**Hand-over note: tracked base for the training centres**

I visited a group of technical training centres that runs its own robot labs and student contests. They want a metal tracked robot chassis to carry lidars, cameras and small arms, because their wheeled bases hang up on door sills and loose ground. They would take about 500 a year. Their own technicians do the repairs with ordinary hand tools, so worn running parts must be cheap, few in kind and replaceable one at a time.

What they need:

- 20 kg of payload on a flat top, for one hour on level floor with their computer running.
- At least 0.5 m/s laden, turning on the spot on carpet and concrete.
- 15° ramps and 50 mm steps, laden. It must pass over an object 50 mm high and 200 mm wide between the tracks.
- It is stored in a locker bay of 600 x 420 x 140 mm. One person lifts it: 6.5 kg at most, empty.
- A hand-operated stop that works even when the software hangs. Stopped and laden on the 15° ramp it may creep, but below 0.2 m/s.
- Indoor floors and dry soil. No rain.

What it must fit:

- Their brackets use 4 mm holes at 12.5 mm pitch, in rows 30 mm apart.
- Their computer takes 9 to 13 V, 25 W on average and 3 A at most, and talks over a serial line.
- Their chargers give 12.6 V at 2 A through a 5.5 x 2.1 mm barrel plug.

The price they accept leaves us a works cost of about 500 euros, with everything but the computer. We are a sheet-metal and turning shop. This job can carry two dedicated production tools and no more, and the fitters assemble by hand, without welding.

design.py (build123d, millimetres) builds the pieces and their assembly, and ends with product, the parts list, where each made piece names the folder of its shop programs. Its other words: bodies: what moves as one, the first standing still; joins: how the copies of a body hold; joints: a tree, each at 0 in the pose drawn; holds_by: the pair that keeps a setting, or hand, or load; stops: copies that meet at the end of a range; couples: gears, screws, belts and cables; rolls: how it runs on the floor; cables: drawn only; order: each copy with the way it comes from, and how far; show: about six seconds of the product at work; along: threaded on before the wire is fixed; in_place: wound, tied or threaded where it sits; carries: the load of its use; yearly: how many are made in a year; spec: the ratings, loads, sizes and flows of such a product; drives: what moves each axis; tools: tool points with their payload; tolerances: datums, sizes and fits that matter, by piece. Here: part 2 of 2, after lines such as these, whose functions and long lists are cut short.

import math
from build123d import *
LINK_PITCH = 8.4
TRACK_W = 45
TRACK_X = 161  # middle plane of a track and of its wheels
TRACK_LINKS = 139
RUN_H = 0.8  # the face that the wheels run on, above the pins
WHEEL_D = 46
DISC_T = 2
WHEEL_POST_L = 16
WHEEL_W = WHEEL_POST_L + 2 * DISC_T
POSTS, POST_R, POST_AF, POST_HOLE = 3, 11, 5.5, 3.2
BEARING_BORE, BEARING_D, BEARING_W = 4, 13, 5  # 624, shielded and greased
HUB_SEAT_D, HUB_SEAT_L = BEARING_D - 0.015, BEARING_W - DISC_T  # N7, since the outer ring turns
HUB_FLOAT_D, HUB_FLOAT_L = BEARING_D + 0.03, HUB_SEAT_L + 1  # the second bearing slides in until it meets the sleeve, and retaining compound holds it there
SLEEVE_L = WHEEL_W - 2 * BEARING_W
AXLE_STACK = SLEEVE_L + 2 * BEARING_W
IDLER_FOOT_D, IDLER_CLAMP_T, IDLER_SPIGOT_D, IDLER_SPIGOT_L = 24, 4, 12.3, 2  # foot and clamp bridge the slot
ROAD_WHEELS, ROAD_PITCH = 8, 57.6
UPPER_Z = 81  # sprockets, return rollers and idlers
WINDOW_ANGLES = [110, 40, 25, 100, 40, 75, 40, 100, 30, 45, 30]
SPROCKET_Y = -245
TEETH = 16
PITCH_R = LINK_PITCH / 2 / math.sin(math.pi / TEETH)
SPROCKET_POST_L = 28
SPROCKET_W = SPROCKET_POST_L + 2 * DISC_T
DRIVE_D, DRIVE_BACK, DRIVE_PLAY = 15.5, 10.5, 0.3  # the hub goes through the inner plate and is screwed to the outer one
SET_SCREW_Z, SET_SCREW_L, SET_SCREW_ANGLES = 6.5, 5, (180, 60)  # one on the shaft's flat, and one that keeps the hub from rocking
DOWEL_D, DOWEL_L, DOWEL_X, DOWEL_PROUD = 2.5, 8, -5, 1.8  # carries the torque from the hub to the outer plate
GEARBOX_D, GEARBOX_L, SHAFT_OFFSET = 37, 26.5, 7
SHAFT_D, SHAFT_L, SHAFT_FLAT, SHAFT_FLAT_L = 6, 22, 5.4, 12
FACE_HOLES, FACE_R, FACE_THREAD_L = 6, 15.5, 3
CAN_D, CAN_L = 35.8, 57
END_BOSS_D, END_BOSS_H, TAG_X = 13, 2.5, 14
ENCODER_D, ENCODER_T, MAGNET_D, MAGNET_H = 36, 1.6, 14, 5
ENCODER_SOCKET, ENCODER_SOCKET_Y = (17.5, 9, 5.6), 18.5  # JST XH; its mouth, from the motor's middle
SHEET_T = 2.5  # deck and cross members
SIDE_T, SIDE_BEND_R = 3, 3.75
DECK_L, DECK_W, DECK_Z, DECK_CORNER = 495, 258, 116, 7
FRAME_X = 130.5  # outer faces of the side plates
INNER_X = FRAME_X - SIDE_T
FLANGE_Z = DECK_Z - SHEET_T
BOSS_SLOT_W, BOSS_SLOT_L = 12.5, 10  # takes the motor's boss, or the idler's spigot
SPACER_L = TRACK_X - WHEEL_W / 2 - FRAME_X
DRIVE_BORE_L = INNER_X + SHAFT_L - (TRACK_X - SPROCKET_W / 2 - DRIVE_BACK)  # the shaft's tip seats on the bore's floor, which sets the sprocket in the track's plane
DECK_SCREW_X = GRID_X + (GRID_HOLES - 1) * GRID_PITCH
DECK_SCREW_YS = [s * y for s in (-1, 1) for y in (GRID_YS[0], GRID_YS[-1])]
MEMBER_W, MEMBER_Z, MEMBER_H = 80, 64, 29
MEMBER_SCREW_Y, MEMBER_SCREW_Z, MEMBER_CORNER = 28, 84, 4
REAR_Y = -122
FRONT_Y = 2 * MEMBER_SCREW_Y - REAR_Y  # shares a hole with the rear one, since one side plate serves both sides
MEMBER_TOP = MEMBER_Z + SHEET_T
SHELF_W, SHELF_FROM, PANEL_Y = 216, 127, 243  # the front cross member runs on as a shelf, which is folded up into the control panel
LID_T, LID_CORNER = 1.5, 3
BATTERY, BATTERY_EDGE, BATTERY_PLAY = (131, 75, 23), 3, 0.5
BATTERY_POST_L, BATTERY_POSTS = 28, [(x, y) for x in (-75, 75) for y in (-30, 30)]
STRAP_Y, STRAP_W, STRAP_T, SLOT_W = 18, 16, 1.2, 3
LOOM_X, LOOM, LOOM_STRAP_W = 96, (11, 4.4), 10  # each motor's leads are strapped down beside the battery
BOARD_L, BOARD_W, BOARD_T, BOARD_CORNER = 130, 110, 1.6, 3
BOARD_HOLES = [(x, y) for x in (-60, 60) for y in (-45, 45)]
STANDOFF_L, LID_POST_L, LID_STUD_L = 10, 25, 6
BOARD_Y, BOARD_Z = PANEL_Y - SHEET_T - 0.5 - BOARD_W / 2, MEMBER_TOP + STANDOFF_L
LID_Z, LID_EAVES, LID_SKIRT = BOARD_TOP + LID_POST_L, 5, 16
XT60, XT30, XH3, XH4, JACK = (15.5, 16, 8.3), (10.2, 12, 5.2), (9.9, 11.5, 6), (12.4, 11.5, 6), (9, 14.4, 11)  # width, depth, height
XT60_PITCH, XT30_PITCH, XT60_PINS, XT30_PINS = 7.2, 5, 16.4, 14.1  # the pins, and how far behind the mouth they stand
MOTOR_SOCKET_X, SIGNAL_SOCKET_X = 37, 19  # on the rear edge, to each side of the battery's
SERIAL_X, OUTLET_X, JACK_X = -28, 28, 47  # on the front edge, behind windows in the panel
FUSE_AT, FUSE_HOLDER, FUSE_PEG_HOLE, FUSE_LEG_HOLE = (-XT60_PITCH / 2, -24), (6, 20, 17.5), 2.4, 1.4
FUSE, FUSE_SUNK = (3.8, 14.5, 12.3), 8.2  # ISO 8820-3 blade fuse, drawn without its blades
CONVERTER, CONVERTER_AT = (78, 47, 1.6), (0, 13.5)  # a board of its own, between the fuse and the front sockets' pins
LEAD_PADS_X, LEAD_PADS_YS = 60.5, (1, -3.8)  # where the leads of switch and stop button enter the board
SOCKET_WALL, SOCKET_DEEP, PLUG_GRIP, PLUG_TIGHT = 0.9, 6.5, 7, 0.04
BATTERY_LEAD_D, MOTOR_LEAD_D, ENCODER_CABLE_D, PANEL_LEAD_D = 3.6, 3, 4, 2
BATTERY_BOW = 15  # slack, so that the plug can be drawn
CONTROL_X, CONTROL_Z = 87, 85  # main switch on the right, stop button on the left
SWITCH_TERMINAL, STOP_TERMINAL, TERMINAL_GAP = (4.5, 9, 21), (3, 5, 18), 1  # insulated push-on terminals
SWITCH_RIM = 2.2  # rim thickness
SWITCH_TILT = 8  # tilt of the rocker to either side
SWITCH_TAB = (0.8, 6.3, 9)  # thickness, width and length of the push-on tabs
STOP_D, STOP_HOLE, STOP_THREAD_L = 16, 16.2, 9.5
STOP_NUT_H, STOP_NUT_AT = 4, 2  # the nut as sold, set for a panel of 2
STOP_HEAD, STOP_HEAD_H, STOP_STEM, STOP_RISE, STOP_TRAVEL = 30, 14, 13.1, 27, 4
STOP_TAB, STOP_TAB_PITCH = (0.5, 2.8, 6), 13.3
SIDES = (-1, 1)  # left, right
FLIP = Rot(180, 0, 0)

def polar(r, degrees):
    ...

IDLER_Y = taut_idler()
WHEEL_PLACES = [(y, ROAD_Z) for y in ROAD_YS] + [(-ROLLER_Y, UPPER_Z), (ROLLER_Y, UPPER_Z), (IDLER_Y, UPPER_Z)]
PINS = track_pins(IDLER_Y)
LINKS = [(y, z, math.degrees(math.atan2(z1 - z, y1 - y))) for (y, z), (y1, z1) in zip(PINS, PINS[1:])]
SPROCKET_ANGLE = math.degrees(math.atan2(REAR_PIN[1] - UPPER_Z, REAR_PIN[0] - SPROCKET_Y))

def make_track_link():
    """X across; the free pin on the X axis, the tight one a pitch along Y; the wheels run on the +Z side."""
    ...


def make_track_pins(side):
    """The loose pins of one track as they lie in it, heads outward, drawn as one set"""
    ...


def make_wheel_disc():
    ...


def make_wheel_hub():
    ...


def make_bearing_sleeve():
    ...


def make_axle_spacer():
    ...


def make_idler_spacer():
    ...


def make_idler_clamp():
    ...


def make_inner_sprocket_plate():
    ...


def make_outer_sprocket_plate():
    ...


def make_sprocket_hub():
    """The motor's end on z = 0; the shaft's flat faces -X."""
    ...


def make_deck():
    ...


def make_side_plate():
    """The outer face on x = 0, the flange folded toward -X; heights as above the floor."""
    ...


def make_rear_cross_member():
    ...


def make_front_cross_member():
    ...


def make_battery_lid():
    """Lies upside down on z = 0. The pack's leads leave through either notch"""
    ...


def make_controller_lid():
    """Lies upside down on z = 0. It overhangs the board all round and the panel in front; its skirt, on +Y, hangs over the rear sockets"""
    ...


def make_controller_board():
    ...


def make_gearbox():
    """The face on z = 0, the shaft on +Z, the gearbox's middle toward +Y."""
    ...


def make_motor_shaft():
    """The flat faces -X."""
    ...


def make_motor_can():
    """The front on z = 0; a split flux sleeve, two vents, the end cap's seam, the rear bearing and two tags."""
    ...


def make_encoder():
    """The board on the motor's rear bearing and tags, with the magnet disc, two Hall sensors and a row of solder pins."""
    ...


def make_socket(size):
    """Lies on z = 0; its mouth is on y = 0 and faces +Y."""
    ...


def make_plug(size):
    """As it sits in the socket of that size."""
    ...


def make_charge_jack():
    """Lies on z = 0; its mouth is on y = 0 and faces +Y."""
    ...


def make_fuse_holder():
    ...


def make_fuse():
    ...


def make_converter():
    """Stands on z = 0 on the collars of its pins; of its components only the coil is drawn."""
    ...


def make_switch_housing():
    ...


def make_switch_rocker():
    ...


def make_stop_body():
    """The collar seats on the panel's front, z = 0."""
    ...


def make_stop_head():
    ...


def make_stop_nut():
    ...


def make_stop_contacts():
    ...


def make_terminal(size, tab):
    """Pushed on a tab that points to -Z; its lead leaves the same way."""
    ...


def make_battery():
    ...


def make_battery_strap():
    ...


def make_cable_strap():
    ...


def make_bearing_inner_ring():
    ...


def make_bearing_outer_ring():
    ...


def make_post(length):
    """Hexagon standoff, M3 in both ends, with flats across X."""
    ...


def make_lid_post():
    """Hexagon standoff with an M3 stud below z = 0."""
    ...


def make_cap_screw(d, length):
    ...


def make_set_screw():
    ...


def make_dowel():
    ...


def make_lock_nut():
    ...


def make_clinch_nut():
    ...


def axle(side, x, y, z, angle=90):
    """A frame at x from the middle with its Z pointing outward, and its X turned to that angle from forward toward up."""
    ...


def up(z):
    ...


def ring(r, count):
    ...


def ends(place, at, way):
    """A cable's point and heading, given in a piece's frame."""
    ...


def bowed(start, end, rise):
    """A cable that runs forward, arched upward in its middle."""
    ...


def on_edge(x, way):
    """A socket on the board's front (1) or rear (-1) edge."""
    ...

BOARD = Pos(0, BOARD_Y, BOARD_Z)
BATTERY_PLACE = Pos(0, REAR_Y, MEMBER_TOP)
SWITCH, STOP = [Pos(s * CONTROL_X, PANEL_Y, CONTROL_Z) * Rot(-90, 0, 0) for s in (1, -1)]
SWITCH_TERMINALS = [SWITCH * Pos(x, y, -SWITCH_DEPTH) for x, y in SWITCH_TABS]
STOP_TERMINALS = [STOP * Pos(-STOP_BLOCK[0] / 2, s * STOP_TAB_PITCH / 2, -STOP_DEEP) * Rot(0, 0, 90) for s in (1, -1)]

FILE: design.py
MOTORS = [axle(s, INNER_X, SPROCKET_Y, UPPER_Z, -90 * s) for s in SIDES]
CANS = [m * Pos(0, SHAFT_OFFSET, -GEARBOX_L) for m in MOTORS]
ENCODERS = [c * up(-CAN_L - END_BOSS_H) for c in CANS]
ENCODER_SOCKETS = [e * Pos(0, ENCODER_SOCKET_Y, -ENCODER_T) * Rot(0, 180, 0) for e in ENCODERS]
MOTOR_SOCKETS, SIGNAL_SOCKETS = [[on_edge(s * x, -1) for s in SIDES] for x in (MOTOR_SOCKET_X, SIGNAL_SOCKET_X)]
BATTERY_SOCKET = on_edge(0, -1)

if __name__ == "__main__":
    wheels = [axle(s, TRACK_X - WHEEL_W / 2, y, z, a + 180 / POSTS) for s in SIDES for (y, z), a in zip(WHEEL_PLACES, WINDOW_ANGLES)]
    axles = [axle(s, FRAME_X, y, z) for s in SIDES for y, z in WHEEL_PLACES]
    idler_axles = axles[len(WHEEL_PLACES) - 1::len(WHEEL_PLACES)]
    plain_axles = [a for k, a in enumerate(axles, 1) if k % len(WHEEL_PLACES)]
    clamped = up(-SIDE_T - SHEET_T) * FLIP  # a nut behind two sheets
    sprockets = [axle(s, TRACK_X - SPROCKET_W / 2, SPROCKET_Y, UPPER_Z, SPROCKET_ANGLE) for s in SIDES]
    deck_screws = [Pos(s * DECK_SCREW_X, y, DECK_Z) for s in SIDES for y in DECK_SCREW_YS]
    set_screws = [Rot(0, 0, a) * Pos(r + SET_SCREW_L, 0, SET_SCREW_Z - DRIVE_BACK) * Rot(0, 90, 0) for a, r in zip(SET_SCREW_ANGLES, (SHAFT_FLAT - SHAFT_D / 2, SHAFT_D / 2 - 0.01))]
    member_screws = [axle(s, FRAME_X, y + t * MEMBER_SCREW_Y, MEMBER_SCREW_Z) for y in (REAR_Y, FRONT_Y) for s in SIDES for t in SIDES]
    standoffs = [Pos(x, y + BOARD_Y, MEMBER_TOP) for x, y in BOARD_HOLES]
    battery_posts = [BATTERY_PLACE * Pos(x, y, 0) for x, y in BATTERY_POSTS]
    from_below = up(-SHEET_T) * FLIP
    posts = ring(POST_R, POSTS)

    link, disc, hub, sleeve = make_track_link(), make_wheel_disc(), make_wheel_hub(), make_bearing_sleeve()
    side_plate, axle_spacer, idler_spacer, idler_clamp = make_side_plate(), make_axle_spacer(), make_idler_spacer(), make_idler_clamp()
    inner_plate, outer_plate, drive_hub = make_inner_sprocket_plate(), make_outer_sprocket_plate(), make_sprocket_hub()
    gearbox, shaft, can, encoder = make_gearbox(), make_motor_shaft(), make_motor_can(), make_encoder()
    encoder_socket, motor_socket, signal_socket = [make_socket(size) for size in (ENCODER_SOCKET, XT30, XH4)]
    encoder_plug, motor_plug, signal_plug = [make_plug(size) for size in (ENCODER_SOCKET, XT30, XH4)]
    switch_terminal, stop_terminal = make_terminal(SWITCH_TERMINAL, SWITCH_TAB), make_terminal(STOP_TERMINAL, STOP_TAB)
    strap, cable_strap = make_battery_strap(), make_cable_strap()
    inner_ring, outer_ring = make_bearing_inner_ring(), make_bearing_outer_ring()
    wheel_post, sprocket_post, standoff, battery_post = [make_post(length) for length in (WHEEL_POST_L, SPROCKET_POST_L, STANDOFF_L, BATTERY_POST_L)]
    m3x6, m4x12, m4x50, m4x55 = [make_cap_screw(*size) for size in ((3, 6), (4, 12), (4, 50), (4, 55))]
    lid_post, set_screw, dowel, nut, clinch_nut = make_lid_post(), make_set_screw(), make_dowel(), make_lock_nut(), make_clinch_nut()

    assembly = Compound(children=[
        *[Rot(0, 0, 90 - 90 * s) * Pos(FRAME_X, 0, 0) * side_plate for s in SIDES],  # Side plate
        up(FLANGE_Z) * make_deck(),  # Deck-1
        *[p * m4x12 for p in deck_screws],  # Deck screw
        *[p * clamped * clinch_nut for p in deck_screws],  # Deck clinch nut
        *[m * gearbox for m in MOTORS],  # Gearbox
        *[c * can for c in CANS],  # Motor
        *[e * encoder for e in ENCODERS],  # Hall encoder
        *[p * encoder_socket for p in ENCODER_SOCKETS],  # Encoder socket
        *[p * encoder_plug for p in ENCODER_SOCKETS],  # Encoder plug
        *[m * Pos(0, SHAFT_OFFSET, SIDE_T) * p * m3x6 for m in MOTORS for p in ring(FACE_R, FACE_HOLES)],  # Motor screw
        *[axle(s, INNER_X, SPROCKET_Y, UPPER_Z, SPROCKET_ANGLE) * shaft for s in SIDES],  # Motor shaft
        *[p * up(-DRIVE_BACK) * drive_hub for p in sprockets],  # Sprocket hub
        *[p * Pos(DOWEL_X, 0, SPROCKET_W - DISC_T + DOWEL_PROUD - DOWEL_L) * dowel for p in sprockets],  # Drive dowel
        *[p * q * set_screw for p in sprockets for q in set_screws],  # Set screw
        *[p * inner_plate for p in sprockets],  # Inner sprocket plate
        *[p * up(SPROCKET_W - DISC_T) * outer_plate for p in sprockets],  # Outer sprocket plate
        *[p * q * up(DISC_T) * sprocket_post for p in sprockets for q in posts],  # Sprocket post
        *[p * q * end * m3x6 for p in sprockets for end in (FLIP, up(SPROCKET_W)) for q in posts],  # Sprocket screw
        *[p * up(SPROCKET_W) * m4x12 for p in sprockets],  # Hub screw
        *[w * up(z) * disc for w in wheels for z in (0, WHEEL_W - DISC_T)],  # Wheel disc
        *[w * up(DISC_T) * hub for w in wheels],  # Wheel hub
        *[w * q * up(DISC_T) * wheel_post for w in wheels for q in posts],  # Wheel post
        *[w * q * end * m3x6 for w in wheels for end in (FLIP, up(WHEEL_W)) for q in posts],  # Wheel screw
        *[w * up(z) * outer_ring for w in wheels for z in (0, BEARING_W + SLEEVE_L)],  # Bearing outer ring
        *[w * up(z) * inner_ring for w in wheels for z in (0, BEARING_W + SLEEVE_L)],  # Bearing inner ring
        *[w * up(BEARING_W) * sleeve for w in wheels],  # Bearing sleeve
        *[a * axle_spacer for a in plain_axles],  # Axle spacer
        *[a * idler_spacer for a in idler_axles],  # Idler spacer
        *[a * up(SPACER_L + AXLE_STACK) * m4x50 for a in plain_axles],  # Axle screw
        *[a * up(-SIDE_T) * FLIP * nut for a in plain_axles],  # Axle lock nut
        *[a * up(SPACER_L + AXLE_STACK) * m4x55 for a in idler_axles],  # Idler screw
        *[a * up(-SIDE_T) * FLIP * idler_clamp for a in idler_axles],  # Idler clamp
        *[a * up(-SIDE_T - IDLER_CLAMP_T) * FLIP * nut for a in idler_axles],  # Idler lock nut
        *[Pos(s * TRACK_X, y, z) * Rot(a, 0, 0) * link for s in SIDES for y, z, a in LINKS],  # Track link
        Pos(-TRACK_X, 0, 0) * make_track_pins(-1),  # Track pin set left-1
        Pos(TRACK_X, 0, 0) * make_track_pins(1),  # Track pin set right-1
        Pos(0, REAR_Y, MEMBER_Z) * make_rear_cross_member(),  # Rear cross member-1
        Pos(0, FRONT_Y, MEMBER_Z) * make_front_cross_member(),  # Front cross member-1
        *[p * m4x12 for p in member_screws],  # Member screw
        *[p * clamped * clinch_nut for p in member_screws],  # Member clinch nut
        BATTERY_PLACE * make_battery(),  # Battery-1
        *[BATTERY_PLACE * Pos(0, s * STRAP_Y, 0) * strap for s in SIDES],  # Battery strap
        *[BATTERY_PLACE * Pos(s * LOOM_X, 0, 0) * cable_strap for s in SIDES],  # Cable strap
        *[p * battery_post for p in battery_posts],  # Battery post
        BATTERY_PLACE * up(BATTERY_POST_L + LID_T) * FLIP * make_battery_lid(),  # Battery lid-1
        *[p * end * m3x6 for end in (from_below, up(BATTERY_POST_L + LID_T)) for p in battery_posts],  # Battery post screw
        *[p * standoff for p in standoffs],  # Board standoff
        *[p * up(STANDOFF_L + BOARD_T) * lid_post for p in standoffs],  # Lid post
        Pos(0, BOARD_Y, LID_Z + LID_T) * FLIP * make_controller_lid(),  # Controller lid-1
        *[p * end * m3x6 for end in (from_below, up(LID_Z + LID_T - MEMBER_TOP)) for p in standoffs],  # Board screw
        BOARD * make_controller_board(),  # Controller board-1
        *[p * motor_socket for p in MOTOR_SOCKETS],  # Motor socket
        *[p * motor_plug for p in MOTOR_SOCKETS],  # Motor plug
        *[p * signal_socket for p in SIGNAL_SOCKETS],  # Signal socket
        *[p * signal_plug for p in SIGNAL_SOCKETS],  # Signal plug
        BATTERY_SOCKET * make_socket(XT60),  # Battery socket-1
        BATTERY_SOCKET * make_plug(XT60),  # Battery plug-1
        on_edge(SERIAL_X, 1) * make_socket(XH3),  # Host serial socket-1
        on_edge(OUTLET_X, 1) * make_socket(XT30),  # Host power socket-1
        on_edge(JACK_X, 1) * make_charge_jack(),  # Charge jack-1
        BOARD * Pos(*CONVERTER_AT, BOARD_T) * make_converter(),  # Converter-1
        BOARD * Pos(*FUSE_AT, BOARD_T) * make_fuse_holder(),  # Fuse holder-1
        BOARD * Pos(*FUSE_AT, BOARD_T + FUSE_HOLDER[2] - FUSE_SUNK) * make_fuse(),  # Fuse-1
        SWITCH * make_switch_housing(),  # Main switch-1
        SWITCH * make_switch_rocker(),  # Switch rocker-1
        *[p * switch_terminal for p in SWITCH_TERMINALS],  # Switch terminal
        STOP * make_stop_body(),  # Emergency stop body-1
        STOP * make_stop_head(),  # Emergency stop button-1
        STOP * up(STOP_NUT_AT - SHEET_T) * make_stop_nut(),  # Emergency stop nut-1
        STOP * make_stop_contacts(),  # Emergency stop contacts-1
        *[p * stop_terminal for p in STOP_TERMINALS],  # Stop terminal
    ])


def copies(name, count, group=0):
    """The names in that group of so many copies."""
    return [f"{name}-{group * count + k + 1}" for k in range(count)]


def made(folder, material, finish):
    return {"folder": folder, "material": material, "finish": finish}


def bought(name, material, finish, grams):
    return {"bought": name, "material": material, "finish": finish, "grams": grams}


def stainless(name):
    return {"bought": name, "finish": "stainless steel"}


def m3(start, end):
    return {"male": False, "d": 3, "pitch": 0.5, "from": start, "to": end}


def post(length):
    return {**bought(f"hexagon standoff M3 x {length}, female-female, 5.5 across flats, brass", "brass", "brass", round(0.17 * length, 1)),
            "threads": [m3([0, 0, z], [0, 0, length / 2]) for z in (0, length)]}


def put(names, way, travel):
    return {"put": names, "from": way, "travel": travel}


def wheel_steps(k, out):
    """Bearings into the hub, then the discs and posts round it."""
    back = [-v for v in out]
    outer, inner, discs = (copies(name, 2, k) for name in ("Bearing outer ring", "Bearing inner ring", "Wheel disc"))
    return [{"put": copies("Wheel hub", 1, k)}, put([outer[0], inner[0]], back, 10), put(copies("Bearing sleeve", 1, k), out, 20), put([outer[1], inner[1]], out, 10),
            put(discs[:1], back, 10), put(copies("Wheel post", POSTS, k), out, 25), put(copies("Wheel screw", POSTS, 2 * k), back, 10),
            put(discs[1:], out, 10), put(copies("Wheel screw", POSTS, 2 * k + 1), out, 10)]


def side_steps(k, side):
    """One side plate with its motor, sprocket and wheels."""
    out, back, name = [side, 0, 0], [-side, 0, 0], SIDE_NAMES[k]
    one = lambda piece: copies(piece, 1, k)
    count = len(WHEEL_PLACES)
    radials = [[0, math.cos(a), math.sin(a)] for a in (math.radians(SPROCKET_ANGLE + side * angle) for angle in SET_SCREW_ANGLES)]
    sprocket = [{"put": one("Sprocket hub")}, put(one("Drive dowel"), out, 10), put(one("Outer sprocket plate"), out, 10), put(one("Hub screw"), out, 15),
                put(copies("Sprocket post", POSTS, k), back, 40), put(copies("Sprocket screw", POSTS, 2 * k + 1), out, 10),
                put(one("Inner sprocket plate"), back, 15), put(copies("Sprocket screw", POSTS, 2 * k), back, 15),
                *[put([screw], way, 15) for screw, way in zip(copies("Set screw", 2, k), radials)]]
    return [{"put": one("Side plate")}, put(copies("Deck clinch nut", len(DECK_SCREW_YS), k), DOWNWARD, 5),
            put([c for piece in ("Gearbox", "Motor", "Hall encoder", "Encoder socket", "Motor shaft") for c in one(piece)], back, 30),
            put(copies("Motor screw", FACE_HOLES, k), out, 10),
            {"group": f"{name} sprocket", "steps": sprocket}, put([f"@{name} sprocket"], out, 20),
            *[{"group": WHEEL_NAMES[w], "steps": wheel_steps(w, out)} for w in range(k * count, (k + 1) * count)],
            put(copies("Axle spacer", count - 1, k) + one("Idler spacer"), out, 10),
            put([f"@{wheel}" for wheel in WHEEL_NAMES[k * count:(k + 1) * count]], out, 20),
            put(copies("Axle screw", count - 1, k) + one("Idler screw"), out, 60), put(one("Idler clamp"), back, 15),
            put(copies("Axle lock nut", count - 1, k) + one("Idler lock nut"), back, 12)]


def track_steps(k, side):
    """The links laid round the wheels, then the pins pressed through from outside. A fitter pins them on the bench, closes the loop on the wheels and then tensions it"""
    return [*[put([name], [0, math.sin(math.radians(a)), -math.cos(math.radians(a))], 15) for name, (_, _, a) in zip(copies("Track link", TRACK_LINKS, k), LINKS)],
            put(copies(PIN_SETS[k], 1), [side, 0, 0], TRACK_W)]


def member_steps(k, name):
    """A cross member with the nuts pressed into its ends."""
    return [{"put": [name]}, *[put(copies("Member clinch nut", 2, 2 * k + n), [-side, 0, 0], 5) for n, side in enumerate(SIDES)]]


def loom(side, start, lane, d, end):
    """A lead from a motor, past the battery under a strap, to its plug on the board."""
    past = [["frame", [side * (LOOM_X + lane), REAR_Y + t * MEMBER_W / 2, MEMBER_TOP + d / 2 + 0.2], FORWARD] for t in SIDES]
    return {"d": d, "finish": "black rubber", "through": [start, *past, end]}


def panel_lead(side, y, terminal, length):
    """A lead from its pad on the board to a terminal behind the panel."""
    arch = ends(BOARD, (side * (LEAD_PADS_X + 10), y, BOARD_T + 10), (side, 0, 0))
    return {"d": PANEL_LEAD_D, "finish": "red plastic",
            "through": [ends(BOARD, (side * LEAD_PADS_X, y, BOARD_T), UPWARD), arch, ends(terminal, (0, 0, -TERMINAL_GAP - length), UPWARD)]}


def travel(run):
    """Every axis after both tracks have run so many millimetres."""
    turn = round(run / (TEETH * LINK_PITCH) * 360)
    free = {name: round(turn * WHEEL_RATIO) for k, name in enumerate(WHEEL_NAMES) if k % len(WHEEL_PLACES) not in ON_GROUND_RUN}
    return {"roll": run, **{f"{side} drive": turn for side in SIDE_NAMES}, **free}


SHEET, HARD, SILVER = "aluminium 5052-H32", "aluminium 6061-T6", "aluminium"
GEAR_MOTOR = ("gear motor 37 mm with vented high-speed 550 can, 12 V 40 W, 19300 rpm idle, brushed, suppressed by capacitors and a varistor, "
              "spur gearbox 50:1, 335 rpm, 1.1 N m (2.4 N m for seconds), Hall encoder")
STOP_BUTTON = "emergency stop button 16 mm, 30 mm head, twist release, 1 NC"
ROCKER_SWITCH = "rectangular rocker switch 31 x 25, cut-out 28.5 x 22, 1-pole, 16 A"
SIDE_NAMES = ("left", "right")
PIN_SETS = [f"Track pin set {side}" for side in SIDE_NAMES]
WHEEL_NAMES = [f"{side} {name}" for side in SIDE_NAMES for name in [f"road wheel {k + 1}" for k in range(ROAD_WHEELS)] + ["rear roller", "front roller", "idler"]]
WHEEL_PIECES = {"Wheel disc": 2, "Wheel hub": 1, "Wheel post": POSTS, "Wheel screw": 2 * POSTS, "Bearing outer ring": 2}
SPROCKET_PIECES = {"Motor shaft": 1, "Sprocket hub": 1, "Set screw": 2, "Inner sprocket plate": 1, "Outer sprocket plate": 1, "Sprocket post": POSTS, "Sprocket screw": 2 * POSTS, "Hub screw": 1, "Drive dowel": 1}
TENSIONER_PIECES = ("Idler spacer", "Idler screw", "Idler clamp", "Idler lock nut")
IDLERS = [(k + 1) * len(WHEEL_PLACES) - 1 for k in (0, 1)]
IN_MESH = [k for k, pin in enumerate(PINS) if math.dist(pin, (SPROCKET_Y, UPPER_Z)) < PITCH_R + 0.5]  # the links whose barrels sit between the teeth
ON_GROUND_RUN = range(1, ROAD_WHEELS - 1)
WHEEL_RATIO = TEETH * LINK_PITCH / math.tau / (WHEEL_D / 2 + RUN_H)
SLACK = -SPROCKET_Y - BOSS_SLOT_L - IDLER_Y  # the idler at the inner end of its slot
BOARD_SOCKETS = ["Battery socket-1", *copies("Motor socket", 2), *copies("Signal socket", 2), "Host serial socket-1", "Host power socket-1", "Charge jack-1", "Fuse holder-1", "Converter-1"]
DOWNWARD, UPWARD, FORWARD, REARWARD = [0, 0, -1], [0, 0, 1], [0, 1, 0], [0, -1, 0]

product = {
    "name": "Tracked robot chassis",
    "yearly": 500,
    "pieces": {
        # Deck and side plates are too long for the tumbler and are brushed before anodising, which is no step of theirs
        "Deck": made("deck", SHEET, SILVER),
        "Side plate": made("side_plate", SHEET, SILVER),
        "Rear cross member": made("rear_cross_member", SHEET, SILVER),
        "Front cross member": made("front_cross_member", SHEET, SILVER),
        "Battery lid": made("battery_lid", SHEET, SILVER),
        "Controller lid": made("controller_lid", SHEET, SILVER),
        "Wheel disc": made("wheel_disc", SHEET, SILVER),
        "Wheel hub": made("wheel_hub", HARD, SILVER),
        "Bearing sleeve": made("bearing_sleeve", HARD, SILVER),
        "Axle spacer": made("axle_spacer", HARD, SILVER),
        "Idler spacer": made("idler_spacer", HARD, SILVER),
        "Idler clamp": made("idler_clamp", HARD, SILVER),
        "Inner sprocket plate": made("inner_sprocket_plate", HARD, SILVER),
        "Outer sprocket plate": made("outer_sprocket_plate", HARD, SILVER),
        "Sprocket hub": made("sprocket_hub", HARD, SILVER),
        "Track link": made("track_link", "acetal (POM)", "black plastic"),
        "Controller board": made("controller_board", "FR4", "green"),
        **dict.fromkeys(PIN_SETS, bought(f"headed track pins 1.5 x 40, hard-drawn stainless steel, knurled to 1.65 under the head, {TRACK_LINKS} pieces", "stainless steel 304", "stainless steel", 81)),
        "Gearbox": {**bought(GEAR_MOTOR, "steel", "stainless steel", 115),
                    "threads": [m3([p.X, p.Y + SHAFT_OFFSET, 0], [p.X, p.Y + SHAFT_OFFSET, -FACE_THREAD_L]) for p in (polar(FACE_R, 360 * k / FACE_HOLES) for k in range(FACE_HOLES))]},
        "Motor": bought(GEAR_MOTOR, "steel", "zinc steel", 235),
        "Hall encoder": bought(GEAR_MOTOR, "FR4", "black plastic", 8),
        "Encoder socket": bought(GEAR_MOTOR, "PA6", "#e8e6cc plastic", 2),
        "Motor shaft": bought(GEAR_MOTOR, "steel", "steel", 7),
        "Bearing inner ring": {"bought": "BEARING 624"},
        "Bearing outer ring": {"bought": "BEARING 624"},
        "Wheel post": post(WHEEL_POST_L),
        "Sprocket post": post(SPROCKET_POST_L),
        "Board standoff": post(STANDOFF_L),
        "Battery post": post(BATTERY_POST_L),
        "Lid post": {**bought(f"male-female hexagon standoff M3 x {LID_POST_L} + {LID_STUD_L}, 5.5 across flats, brass", "brass", "brass", 4.8),
                     "threads": [m3([0, 0, LID_POST_L], [0, 0, LID_POST_L / 2]), {**m3([0, 0, 0], [0, 0, -LID_STUD_L]), "male": True}]},
        # Every screw without a lock nut goes in with medium thread lock, which is not listed as a join
        "Motor screw": stainless("ISO4762 M3x6"),
        "Wheel screw": stainless("ISO4762 M3x6"),
        "Sprocket screw": stainless("ISO4762 M3x6"),
        "Board screw": stainless("ISO4762 M3x6"),
        "Battery post screw": stainless("ISO4762 M3x6"),
        "Hub screw": stainless("ISO4762 M4x12"),
        "Deck screw": stainless("ISO4762 M4x12"),
        "Member screw": stainless("ISO4762 M4x12"),
        "Axle screw": stainless("ISO4762 M4x50"),
        "Idler screw": stainless("ISO4762 M4x55"),
        "Set screw": stainless("ISO4026 M4x5"),
        "Drive dowel": stainless("ISO2338 2.5x8"),
        "Deck clinch nut": stainless("CLINCH M4"),
        "Member clinch nut": stainless("CLINCH M4"),
        "Axle lock nut": stainless("ISO10511 M4"),
        "Idler lock nut": stainless("ISO10511 M4"),
        # Plugs and sockets are drawn without their contacts, legs and latches
        "Motor socket": bought("board socket XT30, right angle, 15 A, gilded brass pins", "PA6", "yellow plastic", 1.5),
        "Motor plug": bought("cable plug XT30, 15 A", "PA6", "yellow plastic", 1.5),
        "Signal socket": bought("board socket JST XH, right angle, 4 ways, keyed, 3 A, tinned brass pins", "PA6", "#e8e6cc plastic", 0.8),
        "Signal plug": bought("cable plug JST XH, 4 ways, keyed, 3 A", "PA6", "#e8e6cc plastic", 0.6),
        "Encoder plug": bought("cable plug JST XH, 6 ways, keyed, 3 A", "PA6", "#e8e6cc plastic", 0.8),
        "Battery socket": bought("board socket XT60, right angle, 30 A, gilded brass pins", "PA6", "yellow plastic", 4),
        "Battery plug": bought("cable plug XT60, 30 A", "PA6", "yellow plastic", 3.5),
        "Host serial socket": bought("board socket JST XH, right angle, 3 ways, keyed, 3 A, tinned brass pins", "PA6", "#e8e6cc plastic", 0.6),
        "Host power socket": bought("board socket XT30, right angle, 15 A, gilded brass pins", "PA6", "yellow plastic", 1.5),
        "Charge jack": bought("board DC jack 5.5 x 2.1, right angle, 5 A, tinned brass pins", "PA6", "black plastic", 1.5),
        "Fuse holder": bought("board holder for a blade fuse, upright, 40 A, tinned brass pins", "PA6", "black plastic", 3),
        "Fuse": bought("blade fuse 30 A 32 V", "PA6", "green plastic", 1.4),
        "Converter": bought("converter module that steps up and down, 5 to 32 V in, set to 12 V, 80 W without a fan, on four pins", "FR4", "green", 45),
        "Battery": bought("lithium-ion battery pack 3S2P 21700, 10.8 V 9 Ah, with 40 A protection and balancing board and thermistor", "PVC", "blue plastic", 450),
        "Battery strap": bought("hook-and-loop strap 16 x 400", "fabric", "black fabric", 5),
        "Cable strap": bought("hook-and-loop strap 10 x 80", "fabric", "black fabric", 0.6),
        "Main switch": bought(ROCKER_SWITCH, "pa66", "black plastic", 9.4),
        "Switch rocker": bought(ROCKER_SWITCH, "pa66", "black plastic", 3.1),
        "Switch terminal": bought("insulated push-on terminal 6.3, 15 A", "brass", "blue plastic", 1.2),
        "Emergency stop body": {**bought(STOP_BUTTON, "pa6", "black plastic", 5),
                                "threads": [{"male": True, "d": STOP_D, "pitch": 1, "from": [0, 0, -STOP_THREAD_L], "to": [0, 0, -0.5]}]},
        "Emergency stop button": bought(STOP_BUTTON, "pa6", "red plastic", 6),
        "Emergency stop nut": {**bought(STOP_BUTTON, "pa6", "grey plastic", 1.5),
                               "threads": [{"male": False, "d": STOP_D, "pitch": 1, "from": [0, 0, -STOP_NUT_AT - STOP_NUT_H], "to": [0, 0, -STOP_NUT_AT]}]},
        "Emergency stop contacts": bought(STOP_BUTTON, "pa6", "grey plastic", 5),
        "Stop terminal": bought("insulated push-on terminal 2.8, 5 A", "brass", "red plastic", 0.5),
    },
    "bodies": {
        "frame": ["Deck-1"],
        **{f"{side} sprocket": [c for piece, n in SPROCKET_PIECES.items() for c in copies(piece, n, k)] for k, side in enumerate(SIDE_NAMES)},
        **{name: [c for piece, n in WHEEL_PIECES.items() for c in copies(piece, n, k)] for k, name in enumerate(WHEEL_NAMES)},
        **{f"{side} tensioner": [f"{piece}-{k + 1}" for piece in TENSIONER_PIECES] + copies("Bearing sleeve", 1, IDLERS[k]) + copies("Bearing inner ring", 2, IDLERS[k])
           for k, side in enumerate(SIDE_NAMES)},
        "rocker": ["Switch rocker-1"],
        "mushroom": ["Emergency stop button-1"],
    },
    "joins": [
        *[[ring, f"Wheel hub-{k + 1}", how] for k in range(len(WHEEL_NAMES)) for ring, how in zip(copies("Bearing outer ring", 2, k), ("press", "glue"))],
        *[[f"Drive dowel-{k}", f"Sprocket hub-{k}", "press"] for k in (1, 2)],
        *[[f"{pins}-1", link, "press"] for k, pins in enumerate(PIN_SETS) for link in copies("Track link", TRACK_LINKS, k)],  # each pin by its knurl, in one link only
        *[[nut, f"Side plate-{k + 1}", "press"] for k in (0, 1) for nut in copies("Deck clinch nut", len(DECK_SCREW_YS), k)],
        *[[nut, f"{end} cross member-1", "press"] for k, end in enumerate(("Rear", "Front")) for nut in copies("Member clinch nut", 4, k)],
        *[[socket, "Controller board-1", "solder"] for socket in BOARD_SOCKETS],
        *[[f"{end} plug-{k}", f"{end} socket-{k}", "press"] for end in ("Encoder", "Motor", "Signal") for k in (1, 2)],  # held by their contacts and a latch
        ["Battery plug-1", "Battery socket-1", "press"], ["Fuse-1", "Fuse holder-1", "press"],
        ["Main switch-1", "Front cross member-1", "snap"],
        *[[terminal, "Main switch-1", "press"] for terminal in copies("Switch terminal", 2)],
        *[[terminal, "Emergency stop contacts-1", "press"] for terminal in copies("Stop terminal", 2)],
        *[[strap, held, "tie"] for strap in copies("Battery strap", 2) for held in ("Battery-1", "Rear cross member-1")],  # closed by hook and loop
        *[[strap, "Rear cross member-1", "tie"] for strap in copies("Cable strap", 2)],
    ],
    "joints": [
        *[{"name": f"{side} drive", "type": "hinge", "on": "frame", "moves": f"{side} sprocket", "at": [s * TRACK_X, SPROCKET_Y, UPPER_Z], "axis": [-1, 0, 0]} for s, side in zip(SIDES, SIDE_NAMES)],
        *[{"name": f"{side} tension", "type": "slide", "on": "frame", "moves": f"{side} tensioner", "at": [s * FRAME_X, IDLER_Y, UPPER_Z], "axis": FORWARD, "range": [SLACK, 0],
           "holds_by": [f"Idler clamp-{k}", f"Side plate-{k}"]} for k, (s, side) in enumerate(zip(SIDES, SIDE_NAMES), 1)],
        *[{"name": name, "type": "hinge", "on": name.replace("idler", "tensioner") if k in IDLERS else "frame", "moves": name, "at": at, "axis": [-1, 0, 0]}
          for k, (name, at) in enumerate(zip(WHEEL_NAMES, [[s * TRACK_X, y, z] for s in SIDES for y, z in WHEEL_PLACES]))],
        {"name": "main switch", "type": "hinge", "on": "frame", "moves": "rocker", "at": [CONTROL_X, PANEL_Y + SWITCH_RIM / 2, CONTROL_Z], "axis": DOWNWARD, "range": [0, 2 * SWITCH_TILT]},
        {"name": "emergency stop", "type": "slide", "on": "frame", "moves": "mushroom", "at": [-CONTROL_X, PANEL_Y + STOP_RISE, CONTROL_Z], "axis": REARWARD, "range": [0, STOP_TRAVEL]},
    ],
    "stops": [{"joint": f"{side} tension", "at": SLACK, "between": [f"Idler spacer-{k}", f"Side plate-{k}"]} for k, side in enumerate(SIDE_NAMES, 1)],
    "couples": [{"follows": WHEEL_NAMES[w], "drive": f"{side} drive", "ratio": WHEEL_RATIO,
                 "belt": f"Track link-{k * TRACK_LINKS + IN_MESH[n // 2]}", "between": [f"Wheel disc-{2 * w + 1}", f"{('Inner', 'Outer')[n % 2]} sprocket plate-{k + 1}"]}
                for k, side in enumerate(SIDE_NAMES) for n, place in enumerate(ON_GROUND_RUN) for w in [k * len(WHEEL_PLACES) + place]],
    "rolls": {"along": FORWARD, "wheels": []},
    # 335 rpm on 16 teeth of 8.4 pitch is 0.75 m/s. At the sprocket a motor gives 0.21 N m an ampere over its idle 1.4 A: 1.1 N m at 6.7 A, and 2.2 at the limit of 12 A.
    # With 25.5 kg each drive gives 0.96 N m up 15 degrees, 1.3 to speed up there at 0.5 m/s2, 1.7 on a step of 60, and 1.4 to 2.2 to turn on the spot at a friction of 0.6 to 1.
    # The slope needs ground that grips the links with 0.3 or more, such as concrete, carpet or soil.
    "drives": [{"joint": f"{side} drive", "by": [f"Gearbox-{k}", f"Motor shaft-{k}"], "rated": 1.1, "peak": 2.2, "speed": 2010, "brake": False} for k, side in enumerate(SIDE_NAMES, 1)],
    "tools": [{"on": "Deck-1", "at": [0, 0, DECK_Z], "payload_kg": 20}],
    "carries": [{"on": ["Deck-1"], "newtons": 196}],
    # Motor rail: pack 10.8 V (12.6 full), 40 A -> two leads of 2.5 mm2 -> XT60 -> 30 A fuse -> both bridges; 13.4 A rated, 24 A peak, and 29.3 A with the host.
    # Switched rail: motor rail -> 7 A resettable fuse -> main switch -> converter to 12 V for the host power socket, 3 A; stop button; 78M05, 5 V 0.1 A, for the encoders -> AMS1117, 3.3 V 50 mA, for the STM32.
    # Left and right motor: VNH5019 bridge (30 A) -> monostable relay (16 A) -> 8 A resettable fuse -> XT30 -> two leads of 1.5 mm2, soldered to the motor's tags
    #     The STM32 allows 12 A for ten seconds and then 6.7, and drops a drive whose encoder stands still.
    # Left and right encoder: 5 V, ground and two channels on a cable of 4 x 0.14 mm2, to two timers of the STM32. The white plug's two motor ways stay empty.
    # Stop: the button's contact and the main switch lie in series with both relay coils. A dead relay parts its motor from the bridge and brakes it through 1 ohm, with or
    #     without a supply, so that the laden chassis creeps at 0.1 m/s at most on 15 degrees. After a stop the STM32 waits for a new start from the host.
    # Panel: serial line and power for the user's ROS computer, and the jack for a 12.6 V 2 A charger, which reaches the pack through a diode and both fuses. There is no fan or other sensor.
    "cables": [
        *[loom(s, ends(a, (0, PLUG_GRIP, ENCODER_SOCKET[2] / 2), FORWARD), (ENCODER_CABLE_D - LOOM[0]) / 2 + 0.2, ENCODER_CABLE_D, ends(b, (0, PLUG_GRIP, XH4[2] / 2), REARWARD))
          for s, a, b in zip(SIDES, ENCODER_SOCKETS, SIGNAL_SOCKETS)],
        *[loom(s, ends(a, (t * s * TAG_X, 2, -ENCODER_T - 2.4), FORWARD), LOOM[0] / 2 - (1 - t / 2) * (MOTOR_LEAD_D + 0.2), MOTOR_LEAD_D,
               ends(b, (-t * s * XT30_PITCH / 2, PLUG_GRIP, XT30[2] / 2), REARWARD)) for s, a, b in zip(SIDES, ENCODERS, MOTOR_SOCKETS) for t in SIDES],
        *[{"d": BATTERY_LEAD_D, "finish": f"{colour} plastic",
           "through": bowed(ends(BATTERY_PLACE, (s * XT60_PITCH / 2, BATTERY[1] / 2, BATTERY[2] / 2), FORWARD),
                            ends(BATTERY_SOCKET, (-s * XT60_PITCH / 2, PLUG_GRIP, XT60[2] / 2), REARWARD), BATTERY_BOW)} for s, colour in zip(SIDES, ("red", "black"))],
        *[panel_lead(1, y, terminal, SWITCH_TERMINAL[2]) for y, terminal in zip(LEAD_PADS_YS, SWITCH_TERMINALS)],
        *[panel_lead(-1, y, terminal, STOP_TERMINAL[2]) for y, terminal in zip(LEAD_PADS_YS, STOP_TERMINALS)],
    ],

    "order": [
        *member_steps(0, "Rear cross member-1"),
        put(copies("Battery post", 4), UPWARD, 30), put(copies("Battery post screw", 4), DOWNWARD, 10),
        put(["Battery-1"], UPWARD, 35), {"put": copies("Battery strap", 2), "in_place": "threaded"},
        put(["Battery lid-1"], UPWARD, 30), put(copies("Battery post screw", 4, 1), UPWARD, 10),
        {"group": "controller", "steps": [{"put": ["Controller board-1"]}, put(BOARD_SOCKETS, UPWARD, 10), put(["Fuse-1"], UPWARD, 12)]},
        {"group": "control tray", "steps": [
            *member_steps(1, "Front cross member-1"),
            put(["Main switch-1", "Switch rocker-1"], FORWARD, 35), put(["Emergency stop body-1", "Emergency stop button-1"], FORWARD, 15),
            put(["Emergency stop nut-1"], REARWARD, 15), put(["Emergency stop contacts-1"], REARWARD, 10),
            put(copies("Board standoff", 4), UPWARD, 15), put(copies("Board screw", 4), DOWNWARD, 10), put(["@controller"], UPWARD, 35), put(copies("Lid post", 4), UPWARD, 30),
            put(copies("Switch terminal", 2) + copies("Stop terminal", 2), REARWARD, 12), put(["Controller lid-1"], UPWARD, 20), put(copies("Board screw", 4, 1), UPWARD, 10)]},
        {"group": "left side", "steps": side_steps(0, -1)}, put(["@left side"], [-1, 0, 0], 40),
        put(["@control tray"], [1, 0, 0], 40),
        {"group": "right side", "steps": side_steps(1, 1)}, put(["@right side"], [1, 0, 0], 40),
        *[put(copies("Member screw", 2, 2 * t + k), [s, 0, 0], 15) for t in (0, 1) for k, s in enumerate(SIDES)],
        *track_steps(0, -1), *track_steps(1, 1),
        put(copies("Encoder plug", 2), FORWARD, 10), put(copies("Motor plug", 2) + copies("Signal plug", 2) + ["Battery plug-1"], REARWARD, 10),
        {"put": copies("Cable strap", 2), "in_place": "threaded"},
        put(["Deck-1"], UPWARD, 30), put(copies("Deck screw", 8), UPWARD, 15),
    ],
    "show": [
        {"move": {"main switch": 2 * SWITCH_TILT}, "seconds": 0.4},
        {"move": travel(450), "seconds": 2.6},
        {"move": travel(0), "seconds": 2.6},
        {"move": {"emergency stop": STOP_TRAVEL}, "seconds": 0.4},
    ],
    "tolerances": {"Wheel hub": {"features": [{"at": [0, 0, z], "d": d, "size": "JS7"} for z, d in ((HUB_SEAT_L / 2, HUB_SEAT_D), (WHEEL_POST_L - HUB_FLOAT_L / 2, HUB_FLOAT_D))]},
                   "Sprocket hub": {"features": [{"at": [0, 0, DRIVE_BORE_L - 4], "d": SHAFT_D, "size": "H7"}]}},
    # The watts are the mean draw, 55 for laden running on the level and 28 for the host and its converter, of the pack's 97 Wh. The wheel's load is half of chassis and payload, as when it crests a step.
    "spec": {"size": [360, 550, 120], "grams": 5000, "volts": 12, "watts": 83, "run_hours": 1,
             "loads": [{"on": "Wheel hub-5", "newtons": 125, "way": UPWARD}, {"joint": "left drive", "newton_metres": 2.2}]},
}
